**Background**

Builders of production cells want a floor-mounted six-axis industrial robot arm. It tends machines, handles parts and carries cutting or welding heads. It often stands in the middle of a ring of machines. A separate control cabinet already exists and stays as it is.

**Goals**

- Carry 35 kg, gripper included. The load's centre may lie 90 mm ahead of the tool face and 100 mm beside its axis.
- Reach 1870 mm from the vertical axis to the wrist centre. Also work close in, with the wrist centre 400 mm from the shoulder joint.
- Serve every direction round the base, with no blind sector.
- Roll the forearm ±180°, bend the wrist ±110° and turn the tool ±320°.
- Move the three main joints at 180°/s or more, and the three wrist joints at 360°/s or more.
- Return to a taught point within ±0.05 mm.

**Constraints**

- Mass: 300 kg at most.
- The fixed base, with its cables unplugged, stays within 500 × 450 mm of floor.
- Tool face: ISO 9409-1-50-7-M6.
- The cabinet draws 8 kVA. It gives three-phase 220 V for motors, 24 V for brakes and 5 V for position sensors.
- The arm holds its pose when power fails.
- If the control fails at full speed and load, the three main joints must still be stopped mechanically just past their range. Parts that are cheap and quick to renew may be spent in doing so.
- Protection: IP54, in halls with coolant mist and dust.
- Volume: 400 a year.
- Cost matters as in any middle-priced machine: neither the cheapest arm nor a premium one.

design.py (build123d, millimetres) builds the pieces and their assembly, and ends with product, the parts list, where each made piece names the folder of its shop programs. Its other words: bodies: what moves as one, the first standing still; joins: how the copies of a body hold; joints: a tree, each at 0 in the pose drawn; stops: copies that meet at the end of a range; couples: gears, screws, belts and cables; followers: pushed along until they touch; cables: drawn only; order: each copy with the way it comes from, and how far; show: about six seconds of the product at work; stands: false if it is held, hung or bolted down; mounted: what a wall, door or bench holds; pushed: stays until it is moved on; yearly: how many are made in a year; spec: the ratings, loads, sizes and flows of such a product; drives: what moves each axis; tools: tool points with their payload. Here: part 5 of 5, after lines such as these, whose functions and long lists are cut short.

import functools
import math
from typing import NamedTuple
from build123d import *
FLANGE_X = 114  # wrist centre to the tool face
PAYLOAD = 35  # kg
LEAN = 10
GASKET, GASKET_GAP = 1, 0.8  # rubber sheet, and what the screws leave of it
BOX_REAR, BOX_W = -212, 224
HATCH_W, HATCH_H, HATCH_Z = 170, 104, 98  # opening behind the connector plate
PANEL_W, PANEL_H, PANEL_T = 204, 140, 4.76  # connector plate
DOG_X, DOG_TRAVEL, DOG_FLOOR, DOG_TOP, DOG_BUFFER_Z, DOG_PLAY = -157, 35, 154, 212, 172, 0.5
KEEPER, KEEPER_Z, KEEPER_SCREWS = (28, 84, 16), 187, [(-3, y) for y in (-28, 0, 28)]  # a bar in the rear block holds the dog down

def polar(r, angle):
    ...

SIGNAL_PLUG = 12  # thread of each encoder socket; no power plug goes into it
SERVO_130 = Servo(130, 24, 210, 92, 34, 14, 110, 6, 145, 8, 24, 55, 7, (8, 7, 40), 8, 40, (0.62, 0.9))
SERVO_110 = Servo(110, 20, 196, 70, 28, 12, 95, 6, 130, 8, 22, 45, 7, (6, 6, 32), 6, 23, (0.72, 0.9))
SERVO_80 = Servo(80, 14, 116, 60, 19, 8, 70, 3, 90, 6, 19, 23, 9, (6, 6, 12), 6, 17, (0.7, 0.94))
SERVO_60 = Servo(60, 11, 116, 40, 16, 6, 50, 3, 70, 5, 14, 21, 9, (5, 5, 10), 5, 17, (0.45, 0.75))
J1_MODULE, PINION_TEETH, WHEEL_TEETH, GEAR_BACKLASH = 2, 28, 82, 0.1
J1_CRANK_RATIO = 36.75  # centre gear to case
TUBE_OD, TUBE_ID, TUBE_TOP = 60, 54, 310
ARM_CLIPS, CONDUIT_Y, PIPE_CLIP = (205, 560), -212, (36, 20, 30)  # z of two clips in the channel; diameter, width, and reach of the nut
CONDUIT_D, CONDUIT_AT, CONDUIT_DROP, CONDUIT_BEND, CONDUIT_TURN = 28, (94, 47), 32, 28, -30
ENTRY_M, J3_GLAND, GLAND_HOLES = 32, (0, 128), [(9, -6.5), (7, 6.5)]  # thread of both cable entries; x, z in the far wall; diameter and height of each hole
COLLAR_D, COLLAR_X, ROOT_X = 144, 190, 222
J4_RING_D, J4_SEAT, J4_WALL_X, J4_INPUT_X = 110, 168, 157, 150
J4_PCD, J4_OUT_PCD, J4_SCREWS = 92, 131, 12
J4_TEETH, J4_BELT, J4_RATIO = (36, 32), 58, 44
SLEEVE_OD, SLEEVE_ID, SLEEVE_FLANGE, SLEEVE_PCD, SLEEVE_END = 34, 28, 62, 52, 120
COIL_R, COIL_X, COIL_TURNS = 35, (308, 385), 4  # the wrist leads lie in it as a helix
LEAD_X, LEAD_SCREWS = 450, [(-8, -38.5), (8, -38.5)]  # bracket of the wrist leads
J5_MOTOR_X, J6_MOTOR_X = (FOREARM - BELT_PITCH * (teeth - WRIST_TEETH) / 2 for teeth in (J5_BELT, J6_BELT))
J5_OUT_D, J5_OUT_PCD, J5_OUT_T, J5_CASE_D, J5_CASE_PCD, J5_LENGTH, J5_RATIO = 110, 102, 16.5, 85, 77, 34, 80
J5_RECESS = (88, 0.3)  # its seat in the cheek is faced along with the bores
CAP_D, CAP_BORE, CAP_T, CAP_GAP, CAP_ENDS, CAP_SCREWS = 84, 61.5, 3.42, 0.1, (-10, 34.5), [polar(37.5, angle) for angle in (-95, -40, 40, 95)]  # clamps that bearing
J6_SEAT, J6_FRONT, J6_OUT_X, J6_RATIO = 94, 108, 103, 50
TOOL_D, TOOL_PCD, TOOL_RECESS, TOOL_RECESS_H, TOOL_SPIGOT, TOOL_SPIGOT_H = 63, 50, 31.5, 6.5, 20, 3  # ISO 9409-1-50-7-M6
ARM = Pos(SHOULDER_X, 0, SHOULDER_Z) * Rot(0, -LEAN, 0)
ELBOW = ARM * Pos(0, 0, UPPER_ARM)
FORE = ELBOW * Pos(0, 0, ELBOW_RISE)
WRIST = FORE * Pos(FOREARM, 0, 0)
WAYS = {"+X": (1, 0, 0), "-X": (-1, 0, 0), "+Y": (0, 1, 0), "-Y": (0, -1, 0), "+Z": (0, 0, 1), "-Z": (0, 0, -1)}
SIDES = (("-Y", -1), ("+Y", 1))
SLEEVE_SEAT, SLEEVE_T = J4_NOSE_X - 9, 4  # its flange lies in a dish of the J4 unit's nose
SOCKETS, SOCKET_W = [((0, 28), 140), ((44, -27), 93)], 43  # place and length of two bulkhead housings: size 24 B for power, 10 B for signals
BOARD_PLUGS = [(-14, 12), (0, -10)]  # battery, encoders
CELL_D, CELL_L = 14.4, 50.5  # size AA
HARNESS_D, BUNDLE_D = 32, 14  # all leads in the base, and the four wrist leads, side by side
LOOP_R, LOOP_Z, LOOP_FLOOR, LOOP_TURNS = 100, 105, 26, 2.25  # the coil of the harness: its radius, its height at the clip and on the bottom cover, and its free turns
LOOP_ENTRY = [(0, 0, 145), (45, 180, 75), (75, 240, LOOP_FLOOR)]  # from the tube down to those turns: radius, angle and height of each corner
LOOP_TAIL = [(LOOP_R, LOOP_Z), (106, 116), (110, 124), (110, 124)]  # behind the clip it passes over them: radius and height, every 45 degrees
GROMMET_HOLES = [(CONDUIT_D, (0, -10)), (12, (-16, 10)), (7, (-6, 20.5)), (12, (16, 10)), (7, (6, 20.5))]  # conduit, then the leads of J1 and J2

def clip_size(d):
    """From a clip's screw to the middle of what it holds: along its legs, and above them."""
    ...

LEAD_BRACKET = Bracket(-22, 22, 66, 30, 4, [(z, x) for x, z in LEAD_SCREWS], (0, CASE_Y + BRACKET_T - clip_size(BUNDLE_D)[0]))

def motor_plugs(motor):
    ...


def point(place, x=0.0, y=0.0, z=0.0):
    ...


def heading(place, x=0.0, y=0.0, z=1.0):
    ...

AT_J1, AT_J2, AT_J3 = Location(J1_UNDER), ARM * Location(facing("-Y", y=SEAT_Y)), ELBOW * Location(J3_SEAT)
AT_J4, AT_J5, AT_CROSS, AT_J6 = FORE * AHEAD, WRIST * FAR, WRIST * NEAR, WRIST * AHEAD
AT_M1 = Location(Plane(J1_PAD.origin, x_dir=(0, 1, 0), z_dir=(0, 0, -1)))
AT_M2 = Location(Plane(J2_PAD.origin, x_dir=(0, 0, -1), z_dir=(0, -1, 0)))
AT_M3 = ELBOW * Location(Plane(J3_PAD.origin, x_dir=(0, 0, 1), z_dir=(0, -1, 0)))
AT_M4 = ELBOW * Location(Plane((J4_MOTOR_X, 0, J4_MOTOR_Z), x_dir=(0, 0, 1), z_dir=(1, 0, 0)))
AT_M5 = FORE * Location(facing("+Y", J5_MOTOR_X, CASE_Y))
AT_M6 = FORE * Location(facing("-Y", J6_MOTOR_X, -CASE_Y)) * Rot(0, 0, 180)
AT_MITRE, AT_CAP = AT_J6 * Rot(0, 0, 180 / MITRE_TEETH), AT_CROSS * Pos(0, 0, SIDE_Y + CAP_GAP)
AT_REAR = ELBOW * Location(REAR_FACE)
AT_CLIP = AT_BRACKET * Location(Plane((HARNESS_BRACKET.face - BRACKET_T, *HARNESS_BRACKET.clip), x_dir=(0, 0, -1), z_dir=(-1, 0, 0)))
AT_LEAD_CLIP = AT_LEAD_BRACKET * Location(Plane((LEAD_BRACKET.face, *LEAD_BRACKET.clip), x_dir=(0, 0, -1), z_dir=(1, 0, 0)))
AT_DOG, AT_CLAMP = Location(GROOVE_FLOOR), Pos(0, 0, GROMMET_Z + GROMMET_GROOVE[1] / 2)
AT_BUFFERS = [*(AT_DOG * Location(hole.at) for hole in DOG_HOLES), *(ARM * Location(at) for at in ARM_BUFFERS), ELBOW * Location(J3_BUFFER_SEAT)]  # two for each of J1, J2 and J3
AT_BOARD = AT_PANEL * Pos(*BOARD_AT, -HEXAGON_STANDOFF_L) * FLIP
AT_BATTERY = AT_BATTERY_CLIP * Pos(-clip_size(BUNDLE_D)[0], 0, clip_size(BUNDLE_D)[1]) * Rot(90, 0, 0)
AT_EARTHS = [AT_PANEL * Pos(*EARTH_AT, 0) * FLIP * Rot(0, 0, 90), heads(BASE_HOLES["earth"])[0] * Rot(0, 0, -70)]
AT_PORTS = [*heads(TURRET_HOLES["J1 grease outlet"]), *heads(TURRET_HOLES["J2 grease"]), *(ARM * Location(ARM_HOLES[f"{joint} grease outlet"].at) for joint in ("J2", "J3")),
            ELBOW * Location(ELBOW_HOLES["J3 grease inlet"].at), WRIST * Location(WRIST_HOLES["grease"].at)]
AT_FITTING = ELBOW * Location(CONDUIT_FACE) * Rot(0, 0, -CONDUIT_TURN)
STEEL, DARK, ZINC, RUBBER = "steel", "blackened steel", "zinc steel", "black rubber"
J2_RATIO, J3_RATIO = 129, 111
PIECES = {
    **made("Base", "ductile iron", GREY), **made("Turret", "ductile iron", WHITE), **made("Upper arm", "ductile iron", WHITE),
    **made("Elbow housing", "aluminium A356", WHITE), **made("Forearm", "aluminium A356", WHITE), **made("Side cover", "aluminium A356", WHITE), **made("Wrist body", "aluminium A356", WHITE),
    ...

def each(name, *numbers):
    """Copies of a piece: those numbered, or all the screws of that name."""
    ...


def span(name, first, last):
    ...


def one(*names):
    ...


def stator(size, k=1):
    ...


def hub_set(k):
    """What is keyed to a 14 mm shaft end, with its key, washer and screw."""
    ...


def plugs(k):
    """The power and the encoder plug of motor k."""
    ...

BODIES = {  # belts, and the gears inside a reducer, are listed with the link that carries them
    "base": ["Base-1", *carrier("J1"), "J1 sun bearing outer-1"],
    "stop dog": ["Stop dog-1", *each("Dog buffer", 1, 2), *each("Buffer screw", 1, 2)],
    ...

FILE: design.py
DOWELLED = [*zip(span("Reducer dowel", 1, 6), one("Base", "Turret", "Turret", "Upper arm", "Upper arm", "Elbow housing")), *zip(each("J4 dowel", 1, 2), one("Elbow housing", "Forearm")),
            one("J5 dowel", "Wrist body"), one("Flange dowel", "J6 reducer output")]
STUDS = [*each("Stud", 1, 2), *span("Board stud", 1, 4)]
UP, DOWN, TO_NEAR, TO_FAR, TO_REAR = (list(WAYS[w]) for w in ("+Z", "-Z", "-Y", "+Y", "-X"))
FORWARD, BACKWARD, RISING = heading(AT_J4), heading(AT_J4, z=-1), heading(ELBOW)


def hinge(name, on, moves, at, axis, limits=None):
    return {"name": name, "type": "hinge", "on": on, "moves": moves, "at": point(at), "axis": axis, **({"range": limits} if limits else {})}


def spindle(body, on, at, axis):
    return hinge(body, on, body, at, axis)


def geared(follows, drive, ratio, *between, unit=False):
    return {"follows": follows, "drive": drive, "ratio": ratio, "between": list(between), **({"unit": True} if unit else {})}


def belted(follows, drive, belt, *between):
    return {"follows": follows, "drive": drive, "between": list(between), "belt": belt}


def drive(joint, size, k, rated, peak, speed, **words):
    return {"joint": joint, "by": [f"Stator {size}-{k}", f"Rotor {size}-{k}"], "rated": rated, "peak": peak, "speed": speed, "brake": True, **words}


def put(what, way=None, travel=60):
    return {"put": [what] if isinstance(what, str) else what, **({"from": way, "travel": travel} if way else {})}


def band(copy):
    """An O-ring is stretched over its seat, and an endless belt laid over its slack pulleys; that they are "opened" is"""
    return {"put": [copy], "in_place": "opened"}


def group(name, *steps):
    return {"group": name, "steps": list(steps)}


def reducer(joint):
    return put([*one(f"{joint} reducer case", f"{joint} reducer carrier", f"{joint} cycloid set", f"{joint} lip seal"), *each(f"{joint} main bearing", 1, 2), *(["J1 input gear-1", *rings("J1 sun bearing")] if joint == "J1" else [])])


def motor_group(at, size, k, key, *on_shaft, seal=None):
    """A motor with what is keyed and screwed to its shaft."""
    return [put([*stator(size, k), f"Rotor {size}-{k}"]), *([band(seal)] if seal else []), put(key, heading(at, 1, 0, 0)), *(put(copy, heading(at), 90) for copy in on_shaft)]


def wrist_motor(k, at):
    key, *on_shaft = hub_set(k)
    steps = motor_group(at, 60, k, key)
    return group(f"wrist motor {k}", *steps, put(f"Wrist motor plate-{k}", heading(at)), put(span("Motor screw 60", 4 * k - 3, 4 * k), heading(at, z=-1), 140), *(put(copy, heading(at)) for copy in on_shaft))


def keyed(shaft, key, side):
    return group(shaft, put(shaft), put(key, side))


def rings(name, k=1):
    return [f"{name} {part}-{k}" for part in ("inner", "outer")]


def cartridge(name, k, at, housing, *seals):
    """A bevel shaft and its bearings go into their housing from both ends; the gear's screw clamps the stack.
    The spacer's shims are chosen by the end float, and the gear's by the measured way from the housing's seat to the wrist centre."""
    out, inward, side = heading(at), heading(at, z=-1), heading(at, 1, 0, 0)
    return group(name, put(housing), *map(band, seals), put(rings("Shaft bearing", 2 * k), out), keyed(f"Bevel shaft-{k}", f"Key 5x10-{k + 3}", side), put(f"@Bevel shaft-{k}", out, 90),
                 put(f"Spacer shim-{k}", inward), put(f"Bearing spacer-{k}", inward), put(rings("Shaft bearing", 2 * k - 1), inward), put(f"Gear shim-{k}", inward), put(f"Key 3x10-{k}", side),
                 put(f"Mitre gear-{k}", inward), put(f"Gear washer-{k}", inward), put(f"Gear screw-{k}", inward))


def plugged(k):
    return put(f"Taper plug-{k}", heading(AT_PORTS[k - 1]), 30)


def buffered(*numbers):
    cups = [f"{name} buffer-{k}" for name in ("Dog", "Stop", "Elbow") for k in (1, 2)]
    return [put(copy, heading(AT_BUFFERS[k - 1])) for k in numbers for copy in (cups[k - 1], f"Buffer screw-{k}")]


def clipped(name, bracket, clip, k, at):
    return group(name, put(bracket), put(clip, heading(at)), put(f"Clip screw-{k}", heading(at)), put(f"Lock nut-{k + 2}", heading(at, z=-1)))


def in_channel(k, *moves):
    """A clip is closed on the conduit and drawn into the arm with it. Each move is (y, z)."""
    return {"put": [f"Conduit clip-{k}"], "path": [heading(ARM, 0, *move) for move in moves]}


ORDER = [
    put("Base-1"), put("Plug sealing ring-1", TO_NEAR), put("Grease plug-1", TO_NEAR), put(one("Deck O-ring", "Reducer dowel"), UP),
    group("tube", put("Cable tube-1"), band("Tube O-ring-1")), put("@tube", UP, 80), put(each("Tube screw"), UP, 160),
    group("centre gear", put("J1 centre gear-1"), put(rings("Centre gear bearing"), UP)),
    group("J1 reducer", reducer("J1"), band("J1 O-ring-1"), put("@centre gear", UP), put(each("Centre gear screw"), UP)),
    group("turret", put("Turret-1"), put("Tube seal-1", DOWN, 130), put("Reducer dowel-2", DOWN), put("Reducer dowel-3", TO_NEAR), put("@J1 reducer", DOWN, 120), put(each("J1 case screw"), DOWN), *map(plugged, (1, 2))),
    put("@turret", UP, 150), put(each("J1 carrier screw"), DOWN, 220),
    group("dog", put("Stop dog-1"), *buffered(1, 2)), {"put": ["@dog"], "path": [[0, 0, KEEPER_Z - DOG_FLOOR + 1], [0, -200, 0]]}, put("Dog keeper-1", UP), put(each("Keeper screw"), UP),
    group("J1 motor", *motor_group(AT_M1, 130, 1, *one("Key 8x40", "J1 pinion", "Pinion washer", "Pinion screw"), seal="Motor O-ring 130-1")), put("@J1 motor", UP, 380), put(span("Motor screw 130", 1, 4), UP, 320),
    group("J2 reducer", reducer("J2"), band("J2 O-ring-1"), put("J2 carrier O-ring-1", TO_NEAR)), put("@J2 reducer", TO_NEAR, 160), put(each("J2 case screw"), TO_NEAR, 140),
    group("J2 motor", *motor_group(AT_M2, 130, 2, "Key 8x40-2", *one("J2 input gear", "J2 gear screw"), seal="Motor O-ring 130-2")), put("@J2 motor", TO_FAR, 300), put(span("Motor screw 130", 5, 8), TO_FAR, 290),
    group("upper arm", put("Upper arm-1"), plugged(3), plugged(4), put(each("Reducer dowel", 4, 5), TO_FAR), *buffered(3, 4, 5)),
    put("@upper arm", TO_NEAR, 130), put(each("J2 carrier screw"), TO_NEAR, 170),
    group("J5 unit", put(one("J5 reducer case", "J5 reducer output", "J5 wave generator")), put("J5 output O-ring-1", TO_NEAR)),
    group("J5 reducer", put("Wrist body-1"), plugged(6), put("J5 dowel-1", TO_FAR), put(rings("Nose bearing"), TO_FAR), put("@J5 unit", TO_FAR), put(each("J5 output screw"), TO_FAR)),
    group("centring ring", put("Centring ring-1"), band("J5 case O-ring-1"), put(rings("Input bearing"), TO_NEAR)),
    group("J6 reducer", put(one("J6 reducer case", "J6 bearing ring", "J6 reducer output", "J6 wave generator")), put(each("J6 bearing screw"), FORWARD), put("Wrist O-ring-1", BACKWARD), put(one("J6 O-ring", "Flange dowel"), FORWARD)),
    cartridge("trunnion", 1, AT_CROSS, "Trunnion-1", "Trunnion O-ring-1"), cartridge("wrist ring", 2, AT_MITRE, "Wrist ring-1"), wrist_motor(1, AT_M5), wrist_motor(2, AT_M6),
    group("forearm", put("Forearm-1"), put("Cheek seal-1", TO_NEAR), put(rings("Cheek bearing"), TO_NEAR), put("Bearing cap-1", TO_NEAR), put(span("Cap screw", 1, len(CAP_SCREWS)), TO_NEAR), put("J4 dowel-2", BACKWARD),
          {"put": ["@J5 reducer"], "path": [[0, -1.5 * J5_RECESS[1], 0], heading(WRIST, 130, 0, 0)]},  # the faces of the J5 case, the centring ring and the trunnion get flange sealant, all round each screw hole
          put("@trunnion", TO_NEAR, 90), put(each("Trunnion screw"), TO_NEAR), put("J5 input shaft-1", TO_FAR), put(each("J5 shaft screw"), TO_FAR), put("@centring ring", TO_FAR), put(each("J5 case screw"), TO_FAR),
          {"put": ["Key 5x10-3"], "path": [heading(WRIST, 3.5, 0, 0), [0, 40, 0]]}, *(put(copy, TO_FAR) for copy in hub_set(3)[1:]), *(put(copy, TO_NEAR) for copy in hub_set(4)[1:]),
          put("@wrist ring", FORWARD, 90), put(each("Wrist ring screw"), FORWARD), put("@J6 reducer", FORWARD), put(each("J6 case screw"), FORWARD), *(put(copy, FORWARD) for copy in hub_set(5)[2:]),
          put("Tool flange-1", FORWARD), put(each("Flange screw"), FORWARD),
          put("@wrist motor 1", TO_FAR, 165), put(span("Wrist plate screw", 1, 4), TO_FAR), put("@wrist motor 2", TO_NEAR, 165), put(span("Wrist plate screw", 5, 8), TO_NEAR), band("J5 belt-1"), band("J6 belt-1"),
          group("J4 reducer", put([*one("J4 reducer ring", "J4 reducer output", "J4 cycloid set", "J4 lip seal", "J4 eccentric shaft"), *each("J4 main bearing", 1, 2)]),
                band("J4 O-ring-1"), band("Root O-ring-1"), put("Cable sleeve-1", FORWARD, 150), put(each("Sleeve screw"), FORWARD)),
          put("@J4 reducer", BACKWARD), put(each("J4 output screw"), BACKWARD, 110)),
    group("J3 reducer", reducer("J3"), band("J3 O-ring-1"), put("J3 carrier O-ring-1", TO_NEAR)),
    group("J3 motor", *motor_group(AT_M3, 110, 1, *one("Key 6x32", "J3 input gear", "J3 gear screw"), seal="Motor O-ring 110-1")),
    group("J4 motor", *motor_group(AT_M4, 80, 1, "Key 6x12-1"), put("J4 motor plate-1", FORWARD), put(each("Motor screw 80"), BACKWARD, 150), *(put(copy, FORWARD) for copy in one("J4 motor pulley", "J4 pulley washer", "J4 end screw"))),
    group("elbow", put("Elbow housing-1"), plugged(5), *buffered(6), put("Reducer dowel-6", TO_NEAR), put("J4 dowel-1", FORWARD), put("@J3 reducer", TO_NEAR, 90), put(each("J3 case screw"), TO_NEAR), put("@J3 motor", TO_FAR, 170), put(each("Motor screw 110"), TO_FAR, 260),
          put("@forearm", FORWARD, 110), put(span("J4 ring washer", 1, J4_SCREWS), BACKWARD, 280), put(each("J4 ring screw"), BACKWARD, 280), put("J4 pulley-1", BACKWARD, 260), put(each("J4 pulley screw"), BACKWARD, 280),
          {"put": ["@J4 motor"], "path": [heading(ELBOW, -30, 0, 0), heading(ELBOW, 0, 0, 35), heading(ELBOW, -240, 0, 0)]}, put(each("J4 plate screw"), BACKWARD, 240), band("J4 belt-1")),
    put("@elbow", TO_FAR, 60), put(each("J3 carrier screw"), TO_NEAR, 170),
    # The harness comes fully wired, and is laid in from the turret both ways before anything grips it. Its flat socket modules, 34 x 15, go down the cable tube, and later click
    # into the frames of the two sockets; no motor plug passes the tube. The conduit is drawn up the arm with its clips on. The collar's clamp is built round the leads, and screwed up last.
    in_channel(1, (0, -30), (8, 0), (0, -75), (-110, 0)), in_channel(2, (0, 135), (-110, 0)), put(each("Arm clip screw"), TO_FAR),
    *(put(copies, UP, 40) for copies in ("Nut plate-1", *each("Harness grommet", 1, 2), "Clamp plate-1", span("Clamp screw", 1, 3))), put(plugs(1), TO_FAR), put(plugs(2), DOWN, 30),
    clipped("bracket", "Harness bracket-1", "Harness clip-1", 1, AT_CLIP), put("@bracket", DOWN, 170), put(each("Bracket screw"), DOWN, 180), put("Earth lug-2", DOWN, 170), put("Earth screw-1", DOWN, 180),
    {"put": ["Conduit fitting-1"], "path": [heading(ELBOW, z=-8), heading(ELBOW, 90, 0, 0)]}, put("Cable gland-1", TO_FAR), put(plugs(3), RISING, 20), put(plugs(4), RISING, 20),
    {"put": plugs(5), "path": [heading(AT_M5, 40, 0, 0), [0, -150, 0]]}, {"put": plugs(6), "path": [heading(AT_M6, 45, 0, 0), [0, 150, 0]]},
    clipped("lead bracket", "Lead bracket-1", "Small clip-2", 2, AT_LEAD_CLIP), put("@lead bracket", TO_FAR, 100), put(each("Lead bracket screw"), TO_FAR),
    put("Side gasket-1", TO_NEAR), put("Side cover-1", TO_NEAR), put(span("Cover screw", 1, 11), TO_NEAR), put("Side gasket-2", TO_FAR), put("Side cover-2", TO_FAR), put(span("Cover screw", 12, 22), TO_FAR),
    *(put(copies, heading(AT_REAR)) for copies in ("Rear gasket-1", "Rear cover-1", each("Rear cover screw"))),
    group("battery", put("Small clip-1"), put("Battery-1", heading(AT_BATTERY))),
    group("connector plate", put("Connector plate-1"), put(STUDS, TO_REAR, 20),
          *(put(copies, TO_REAR) for copies in (one("Power socket gasket", "Socket gasket"), one("Power socket", "Signal socket"), span("Socket sealing ring", 1, 8), each("Socket screw"))),
          *(put(copies, heading(AT_BOARD)) for copies in (span("Standoff", 1, 4), one("Battery board", "Earth lug"), "@battery", each("Board screw"), each("Lock nut", 1, 2)))),
    put("Connector gasket-1", TO_REAR), put("@connector plate", TO_REAR), put(each("Plate screw"), TO_REAR),
    *(put(copies, DOWN) for copies in ("Bottom gasket-1", "Bottom cover-1", each("Bottom screw"))),
]


def cable(d, finish, *legs, bend=0):
    """Each leg is (body, frame, corners ...). A corner is rounded to its fourth number, or to `bend`, or as far as its neighbours allow."""
    corners = [(body, Vector(point(frame, *corner[:3]))) for body, frame, *spots in legs for corner in spots]
    radii = [(*corner, bend or 3.4 * d)[3] for body, frame, *spots in legs for corner in spots]
    stations = [(*corners[0], corners[1][1] - corners[0][1])]
    for k in range(1, len(corners) - 1):
        (body, at), before, after = corners[k], corners[k][1] - corners[k - 1][1], corners[k + 1][1] - corners[k][1]
        a, b, half = before.normalized(), after.normalized(), math.radians(before.get_angle(after)) / 2
        reach = min(radii[k] * math.tan(half), before.length / (2 if k > 1 else 1), after.length / (2 if k < len(corners) - 2 else 1))
        middle = [(body, at + (b - a).normalized() * reach * math.tan(half / 2), a + b)] if half > 0.4 else []
        stations += [(body, at - a * reach, a), *middle, (body, at + b * reach, b)]
    stations.append((*corners[-1], corners[-1][1] - corners[-2][1]))
    kept = [s for s, following in zip(stations, stations[1:]) if (following[1] - s[1]).length > d / 2] + stations[-1:]
    return {"d": d, "finish": finish, "through": [[body, point(Pos(at)), heading(Pos(), *way.normalized())] for body, at, way in kept]}


def into(body, at, motor, k, straight):
    """The last leg of a lead, into the motor's power (0) or signal (1) plug."""
    return body, at * motor_plugs(motor)[k] * Pos(0, 0, 1.2 * (motor.plug, SIGNAL_PLUG)[k]), (0, 0, straight), (0, 0, 0)


def beside(path, offset, radius, lay=0):
    """The corners of a lead that runs with a bundle; offset: where it lies in the bundle at the start; lay: the bundle's turn on itself from corner to corner."""
    corners = []
    for before, at, after in zip(path, path[1:], path[2:]):
        a, b = (at - before).normalized(), (after - at).normalized()
        offset -= a * (offset.dot(a + b) / a.dot(a + b))
        corners.append((*(at + offset), radius))
        offset = offset.rotate(Axis((0, 0, 0), b), lay)
    return corners


def round_the_base(place, y, z, x, *corners):
    """From a socket's back as far as x, then round the coil and up into the cable tube. place: where the lead lies in the bundle there."""
    return "base", ROOM, (SOCKET_BACK, y, z), (x, y, z), *corners, *beside(LOOP, Vector(*place), LOOP_R, LOOP_LAY)[::-1]


def over_the_coil(place, y):
    """A power lead climbs in the rear box, outside the room that the coil sweeps."""
    x, aside, z = POWER_KNEE
    return round_the_base(place, y, POWER_Z, POWER_BEND_X, (x, y + aside, z))


def up_the_tube(k, *corners):
    """Through hole k of the grommet."""
    return "turret", ROOM, (*GROMMET_HOLES[k][1], TUBE_TOP - 60), *corners


def from_fitting(dx, dy, z, *corners):
    """Two legs: round the fitting's bend, and up through its neck."""
    along, across = point(AT_FITTING.inverse() * ELBOW, CONDUIT_AT[0] + dx, CONDUIT_AT[1] + dy)[:2]
    bend = [(CONDUIT_BEND + 4, across, CONDUIT_DROP - along), (along, across, CONDUIT_DROP - along, CONDUIT_BEND - along)]
    return ("elbow", AT_FITTING, *bend), ("elbow", ELBOW, (CONDUIT_AT[0] + dx, CONDUIT_AT[1] + dy, z), *corners)


def round_the_coil(side, level, *corners):
    """A wrist lead: out of the sleeve, round the helix and through the clip. side, level: its corner of the bundle there."""
    dy, dz = side * WRIST_LEAD_PITCH / 2, level * WRIST_LEAD_PITCH / 2
    return "forearm", FORE, *beside(COIL[::-1], Vector(0, dy, dz), COIL_R, COIL_LAY)[::-1], (LEAD_X + 24, dy, BUNDLE_Z + dz), *corners


BUNDLE_Z = -LEAD_BRACKET.face - clip_size(BUNDLE_D)[1]
ROOM, POWER, SIGNAL, EARTH = Location(), "#d9641e rubber", "#2f6b3a rubber", "#8fb52a rubber"
CONDUIT_FOOT, (TUBE_X, TUBE_Y) = TUBE_TOP - 10, GROMMET_HOLES[0][1]
SOCKET_BACK, ((POWER_Y, POWER_Z), (SIGNAL_Y, SIGNAL_Z)) = BOX_REAR - 2 * GASKET_GAP - PANEL_T + 16, [(y, HATCH_Z - drop) for (y, drop), length in SOCKETS]
POWER_OUT, SIGNAL_OUT = (J3_GLAND[1] + height for d, height in GLAND_HOLES)
# All leads that pass J1 are robot cable: fine strands, a spiral shield and a PUR sheath, rated for 360 degrees a metre of twist either way, and for bends of 5 diameters (4 where formed).
# Below the tube they are formed into a coil, loosely tied and greased, that rises from the bottom cover to their clip.
# It takes up J1 as a clock spring does: one way winds it tighter, and the other opens it toward the drum's wall
LOOP_STEPS, LOOP_LAY, LOOP_CORNER = round(8 * LOOP_TURNS), 6, 1 / math.cos(math.pi / 8)  # corners of the free turns; degrees; how far a corner lies out, in radii
POWER_BEND_X, POWER_KNEE = -178, (-142, 23, 112)  # where the power leads begin to climb; x, step aside and z where they end it
LOOP_TURN = [*((LOOP_R, LOOP_FLOOR + (LOOP_Z - LOOP_FLOOR) * k / (LOOP_STEPS - 1)) for k in range(LOOP_STEPS)), *LOOP_TAIL]
LOOP = [Vector(0, 0, TUBE_TOP), *(Vector(*polar(r, angle), z) for r, angle, z in LOOP_ENTRY), *(Vector(*polar(r * LOOP_CORNER, 22.5 + 45 * k), z) for k, (r, z) in enumerate(LOOP_TURN, -LOOP_STEPS))]
# From the conduit's fitting to their clip the wrist leads are free for 1.3 m, most of it formed into a helix: J4 winds that up or down by half a turn, and twists no lead by more than 160 degrees a metre.
WRIST_LEAD_PITCH, COIL_STEPS, COIL_LAY = 6.2, 8 * COIL_TURNS, 0.5  # between the leads; corners of the helix; degrees
COIL = [Vector(SLEEVE_END, 0, 0), Vector(SLEEVE_SEAT + 14, 0, 0), Vector(COIL_X[0] - 17, *polar(COIL_R - 6, -50)),
        *(Vector(COIL_X[0] + (COIL_X[1] - COIL_X[0]) * k / COIL_STEPS, *polar(COIL_R / math.cos(math.pi / 8), 45 * k)) for k in range(COIL_STEPS + 1)),
        Vector(COIL_X[1] + 11, *polar(COIL_R - 4, 50)), Vector(LEAD_X - 26, 0, BUNDLE_Z), Vector(LEAD_X, 0, BUNDLE_Z)]
# Rails, all from the cabinet (3 x 380 V, 8 kVA, through its 220 V transformer):
# - six servo drivers, 3 x 220 V, through the power socket: J1 and J2 20 A (50 A peak) on its 70 A poles and M40 plugs, J3 9 A (27 A) on its 40 A poles and an M23 plug,
#   J4, J5 and J6 4 A (12 A) on its 16 A poles and M17 plugs;
# - 24 V, 4 A for the six spring-applied brakes, one output of each driver, on 16 A poles, in the same leads as the phases;
# - 5 V, 1 A for the six absolute encoders, with their RS-485 pairs, through the signal socket and M12 plugs;
# - 3.6 V, 0.5 mA from the battery, through the fuse, resistor and diode of its board to the signal socket, keeps the encoders' turn counts;
# - protective earth from the power socket to a stud on the connector plate, to a screw in the base, and in each power lead to its motor.
# Stop buttons, gate and enabling switch form a two-channel chain in the cabinet: it opens the drivers' contactors and the 24 V of the brakes.
# All that ends on the connector plate has slack for it to come 60 mm out, which bares the battery.
# J1 and J2 have leads of their own. Those of J3 to J6 run unbroken through the conduit and leave it by its fitting in the elbow housing;
CABLES = [
    cable(CONDUIT_D, "#1c1c1e rubber", ("turret", ROOM, (TUBE_X, TUBE_Y, CONDUIT_FOOT), (TUBE_X, TUBE_Y, 359), (2, -72, 411), (6, -157, 406), (52, -214, 431)), ("upper arm", ROOM, (112, -226, 461)),
          ("upper arm", ARM, (-21, -224, 42), (-16, CONDUIT_Y, 111), (0, CONDUIT_Y, 165), (0, CONDUIT_Y, 600), (-13, -222, 654), (11, -231, 709), (49, -240, 767)),
          ("elbow", ELBOW, (109, -209, 41), (162, -148, 41), (188, -95, 13), (188, -35, 16)), ("elbow", AT_FITTING, (71, 0, CONDUIT_DROP), (CONDUIT_BEND, 0, CONDUIT_DROP)), bend=200),
    cable(14, POWER, over_the_coil((-4, -7.5), POWER_Y + 34), ("turret", ROOM, (TUBE_X - 4.5, TUBE_Y, TUBE_TOP - 60), (TUBE_X - 4.5, TUBE_Y, CONDUIT_FOOT))),
    cable(9, SIGNAL, round_the_base((7.8, -8), SIGNAL_Y + 18, SIGNAL_Z, -128), ("turret", ROOM, (TUBE_X + 7.5, TUBE_Y, TUBE_TOP - 60), (TUBE_X + 7.5, TUBE_Y, CONDUIT_FOOT))),
    cable(12, POWER, over_the_coil((-8.6, 5), POWER_Y - 16), up_the_tube(1, (*GROMMET_HOLES[1][1], 375), (-90, 36, 392), (-90, 264, 460)), into("turret", AT_M1, SERVO_130, 0, 41)),
    cable(7, SIGNAL, round_the_base((-2.3, 12.3), SIGNAL_Y - 16, SIGNAL_Z, -112), up_the_tube(2, (*GROMMET_HOLES[2][1], 410), (-74, 34, 440), (-74, 214, 520)), into("turret", AT_M1, SERVO_130, 1, 25)),
    cable(12, POWER, over_the_coil((8.6, 2.2), POWER_Y + 9), up_the_tube(3, (*GROMMET_HOLES[3][1], 372), (98, 40, 357)), into("turret", AT_M2, SERVO_130, 0, 55)),
    cable(7, SIGNAL, round_the_base((4.9, 11.6), SIGNAL_Y - 2, SIGNAL_Z, -112), up_the_tube(4, (*GROMMET_HOLES[4][1], 396), (92, 34, 392), (128, 157, 364)), into("turret", AT_M2, SERVO_130, 1, 27)),
    cable(8, POWER, *from_fitting(-8.5, 1.5, POWER_OUT, (J3_GLAND[0], 43, POWER_OUT, 24)), into("elbow", AT_M3, SERVO_110, 0, POWER_OUT - 82.6)),
    cable(6, SIGNAL, *from_fitting(-4, 8.5, SIGNAL_OUT, (J3_GLAND[0], 45, SIGNAL_OUT)), into("elbow", AT_M3, SERVO_110, 1, SIGNAL_OUT - 69.4)),
    cable(6, POWER, *from_fitting(2.5, 9.5, 150, (66, 50, 203)), into("elbow", AT_M4, SERVO_80, 0, 38)),
    cable(5, SIGNAL, *from_fitting(8, 6, 169, (60, 41, 188), (30, 32, 184)), into("elbow", AT_M4, SERVO_80, 1, 19)),
    cable(6, POWER, *from_fitting(-0.5, 3, 135, (54, 48, 170), (58, -5, 175)), round_the_coil(-1, 1, (J6_MOTOR_X - 47, 3, 41), (J5_MOTOR_X + 72, 3, 41)), into("forearm", AT_M5, SERVO_60, 0, 21.6)),
    cable(5, SIGNAL, *from_fitting(-2, -3.5, 130, (71, 42, 160), (66, -5, 165)), round_the_coil(-1, -1, (J6_MOTOR_X - 47, -32, -40), (J5_MOTOR_X + 66, -32, -40)), into("forearm", AT_M5, SERVO_60, 1, 21.6)),
    cable(6, POWER, *from_fitting(4.5, -3, 165, (98.5, 5, 165)), round_the_coil(1, -1), into("forearm", AT_M6, SERVO_60, 0, 14)),
    cable(5, SIGNAL, *from_fitting(10, 0, 175, (104, 5, 175)), round_the_coil(1, 1), into("forearm", AT_M6, SERVO_60, 1, 12)),
    *(cable(1.6, colour, ("base", AT_BATTERY, (dx, 0, CELL_L / 2), (dx, 0, CELL_L / 2 + 7), (dx, 22, CELL_L / 2 + 7)), ("base", AT_BOARD, *((BOARD_PLUGS[0][0] + dx, BOARD_PLUGS[0][1], z) for z in (25 - dx, 8))))
      for colour, dx in (("red rubber", 1.25), (RUBBER, -1.25))),
    cable(5, SIGNAL, ("base", AT_BOARD, (*BOARD_PLUGS[1], 8), (*BOARD_PLUGS[1], 31)), ("base", ROOM, (SOCKET_BACK + 28, SIGNAL_Y - 22, SIGNAL_Z - 10), (SOCKET_BACK, SIGNAL_Y - 22, SIGNAL_Z - 10))),
    cable(4, EARTH, ("base", AT_EARTHS[1], (-17, 0, 2.25), (-32, 0, 2.25)), ("base", ROOM, (-112, -76, 134), (-156, -76, 130), (-156, -72, 72), (SOCKET_BACK + 36, POWER_Y - 36, POWER_Z), (SOCKET_BACK, POWER_Y - 36, POWER_Z))),
    cable(4, EARTH, ("base", AT_EARTHS[0], (-17, 0, 2.25), (-31, 0, 2.25), (-31, 0, 34)), ("base", ROOM, (SOCKET_BACK + 22, POWER_Y - 46, POWER_Z), (SOCKET_BACK, POWER_Y - 46, POWER_Z))),
]

product = {
    "name": "Six-axis industrial robot arm, 35 kg, 1870 mm",
    "yearly": 400,
    "pieces": PIECES,
    "bodies": BODIES,
    "joins": [["Centre gear bearing inner-1", "J1 centre gear-1", "press"], ["Cheek bearing outer-1", "Forearm-1", "press"], ["Input bearing outer-1", "Centring ring-1", "press"], ["Nose bearing outer-1", "Wrist body-1", "press"],
              ["Tube seal-1", "Turret-1", "press"], ["Cheek seal-1", "Forearm-1", "press"], ["Battery-1", "Small clip-1", "clamp"], *([*pair, "press"] for pair in DOWELLED),
              *([copy, "Turret-1", "press"] for copy in each("Harness grommet", 1, 2)),
              *([copy, "Connector plate-1", "press"] for copy in STUDS)],  # the studs are clinched, their heads sunk in the plate

    "joints": [  # the controller sets each range; J1, J2 and J3 also have buffered stops beyond it
        hinge("J1", "base", "turret", AT_J1, UP, [-180, 180]),
        hinge("J2", "turret", "upper arm", AT_J2, TO_NEAR, [-155 - LEAN, 93 - LEAN]),
        hinge("J3", "upper arm", "elbow", AT_J3, TO_NEAR, [-80, 194]),
        hinge("J4", "elbow", "forearm", FORE * Pos(COLLAR_X, 0, 0), FORWARD, [-200, 200]),
        hinge("J5", "forearm", "wrist", WRIST, TO_NEAR, [-130, 130]),
        hinge("J6", "wrist", "flange", WRIST * Pos(J6_OUT_X, 0, 0), FORWARD, [-360, 360]),
        {"name": "stop dog", "type": "slide", "on": "base", "moves": "stop dog", "at": point(AT_DOG), "axis": TO_FAR, "range": [-DOG_TRAVEL, DOG_TRAVEL]},
        spindle("J1 sun", "turret", AT_J1, UP), spindle("J1 rotor", "turret", AT_M1, UP), spindle("J2 rotor", "turret", AT_M2, TO_NEAR), spindle("J3 rotor", "elbow", AT_M3, TO_NEAR),
        spindle("J4 input", "elbow", FORE * Pos(J4_SEAT, 0, 0), FORWARD), spindle("J4 rotor", "elbow", AT_M4, FORWARD), spindle("J5 input", "forearm", WRIST, TO_NEAR), spindle("J5 rotor", "forearm", AT_M5, TO_NEAR),
        spindle("J6 input", "wrist", WRIST, FORWARD), spindle("cross shaft", "wrist", WRIST, TO_NEAR), spindle("J6 rotor", "forearm", AT_M6, TO_NEAR),
    ],
    "stops": [{"joint": "stop dog", "at": side * DOG_TRAVEL, "between": [f"Dog buffer-{k}", "Base-1"]} for k, (way, side) in enumerate(SIDES, 1)],
    "followers": [{"joint": "stop dog", "between": one("Stop dog", "Turret"), "pushed": True}],
    "couples": [
        geared("J1 sun", "J1", -J1_CRANK_RATIO, "J1 input gear-1", "J1 cycloid set-1", unit=True), geared("J1 rotor", "J1 sun", -WHEEL_TEETH / PINION_TEETH, "J1 pinion-1", "J1 centre gear-1"),
        geared("J2 rotor", "J2", J2_RATIO, "J2 input gear-1", "J2 cycloid set-1", unit=True), geared("J3 rotor", "J3", -J3_RATIO, "J3 input gear-1", "J3 cycloid set-1", unit=True),
        geared("J4 input", "J4", J4_RATIO, "J4 eccentric shaft-1", "J4 reducer output-1", unit=True), belted("J4 rotor", "J4 input", "J4 belt-1", "J4 motor pulley-1", "J4 pulley-1"),
        geared("J5 input", "J5", -J5_RATIO, "J5 wave generator-1", "J5 reducer output-1", unit=True), belted("J5 rotor", "J5 input", "J5 belt-1", "Wrist pulley-1", "Driven pulley-1"),
        geared("J6 input", "J6", -J6_RATIO, "J6 wave generator-1", "J6 reducer output-1", unit=True), geared("cross shaft", "J6 input", -1, "Mitre gear-1", "Mitre gear-2"),
        belted("J6 rotor", "cross shaft", "J6 belt-1", "Wrist pulley-2", "Driven pulley-2"),  # bending J5 turns this belt too, one to one
    ],
    # No torque is over the reducer's, nor over the motor's, which is 1280, 1570, 604, 101, 121 and 76 Nm at 85% through a cycloidal and 80% through a strain wave unit,
    # and three times that for speeding up. The motors keep it up to their rated speed, 2000 rpm at J1 and J2 and 3000 at the others; above that it falls, to their top
    # speeds of 3620, 4540, 4330, 3880, 5400 and 4460 rpm. The controller limits speed and acceleration by the pose, for the motors and for the tilt on the bearings of J1 and J4.
    "drives": [drive("J1", 130, 1, 980, 2450, 202), drive("J2", 130, 2, 1560, 3900, 211), drive("J3", 110, 1, 600, 1500, 234),
               drive("J4", 80, 1, 99, 281, 470), drive("J5", 60, 1, 100, 178, 405), drive("J6", 60, 2, 60, 127, 535, **{"with": "J5"})],
    "tools": [{"on": "Tool flange-1", "at": point(WRIST, FLANGE_X), "payload_kg": PAYLOAD}],  # its centre may lie 230 mm from J5
    "cables": CABLES,
    "order": ORDER,
    "show": [
        {"move": {"J1": -60, "J2": -50, "J3": 5, "J5": -55}, "seconds": 1.4},
        {"move": {"J2": -10, "J3": 10, "J5": -100, "J6": 90}, "seconds": 0.8},
        {"move": {"J1": 120, "J4": 90, "J5": -45, "J6": -180}, "seconds": 1.6},
        {"move": {"J2": -45, "J3": 25, "J4": 180, "J5": -10, "J6": 180}, "seconds": 1},
        {"move": {"J1": 0, "J2": 0, "J3": 0, "J4": 0, "J5": 0, "J6": 0}, "seconds": 1.4},
    ],
    "stands": False,
    "mounted": ["Base-1"],
    # The cabinet draws 8 kVA and gives the motors three phases of 220 V
    "spec": {"grams": 260000, "volts": 220, "watts": 8000, "ip": 54, "loads": [{"on": "Tool flange-1", "newtons": round(PAYLOAD * 9.81), "way": DOWN}], "mates": [["Tool flange-1", f"PCD {TOOL_PCD}"]]},
}
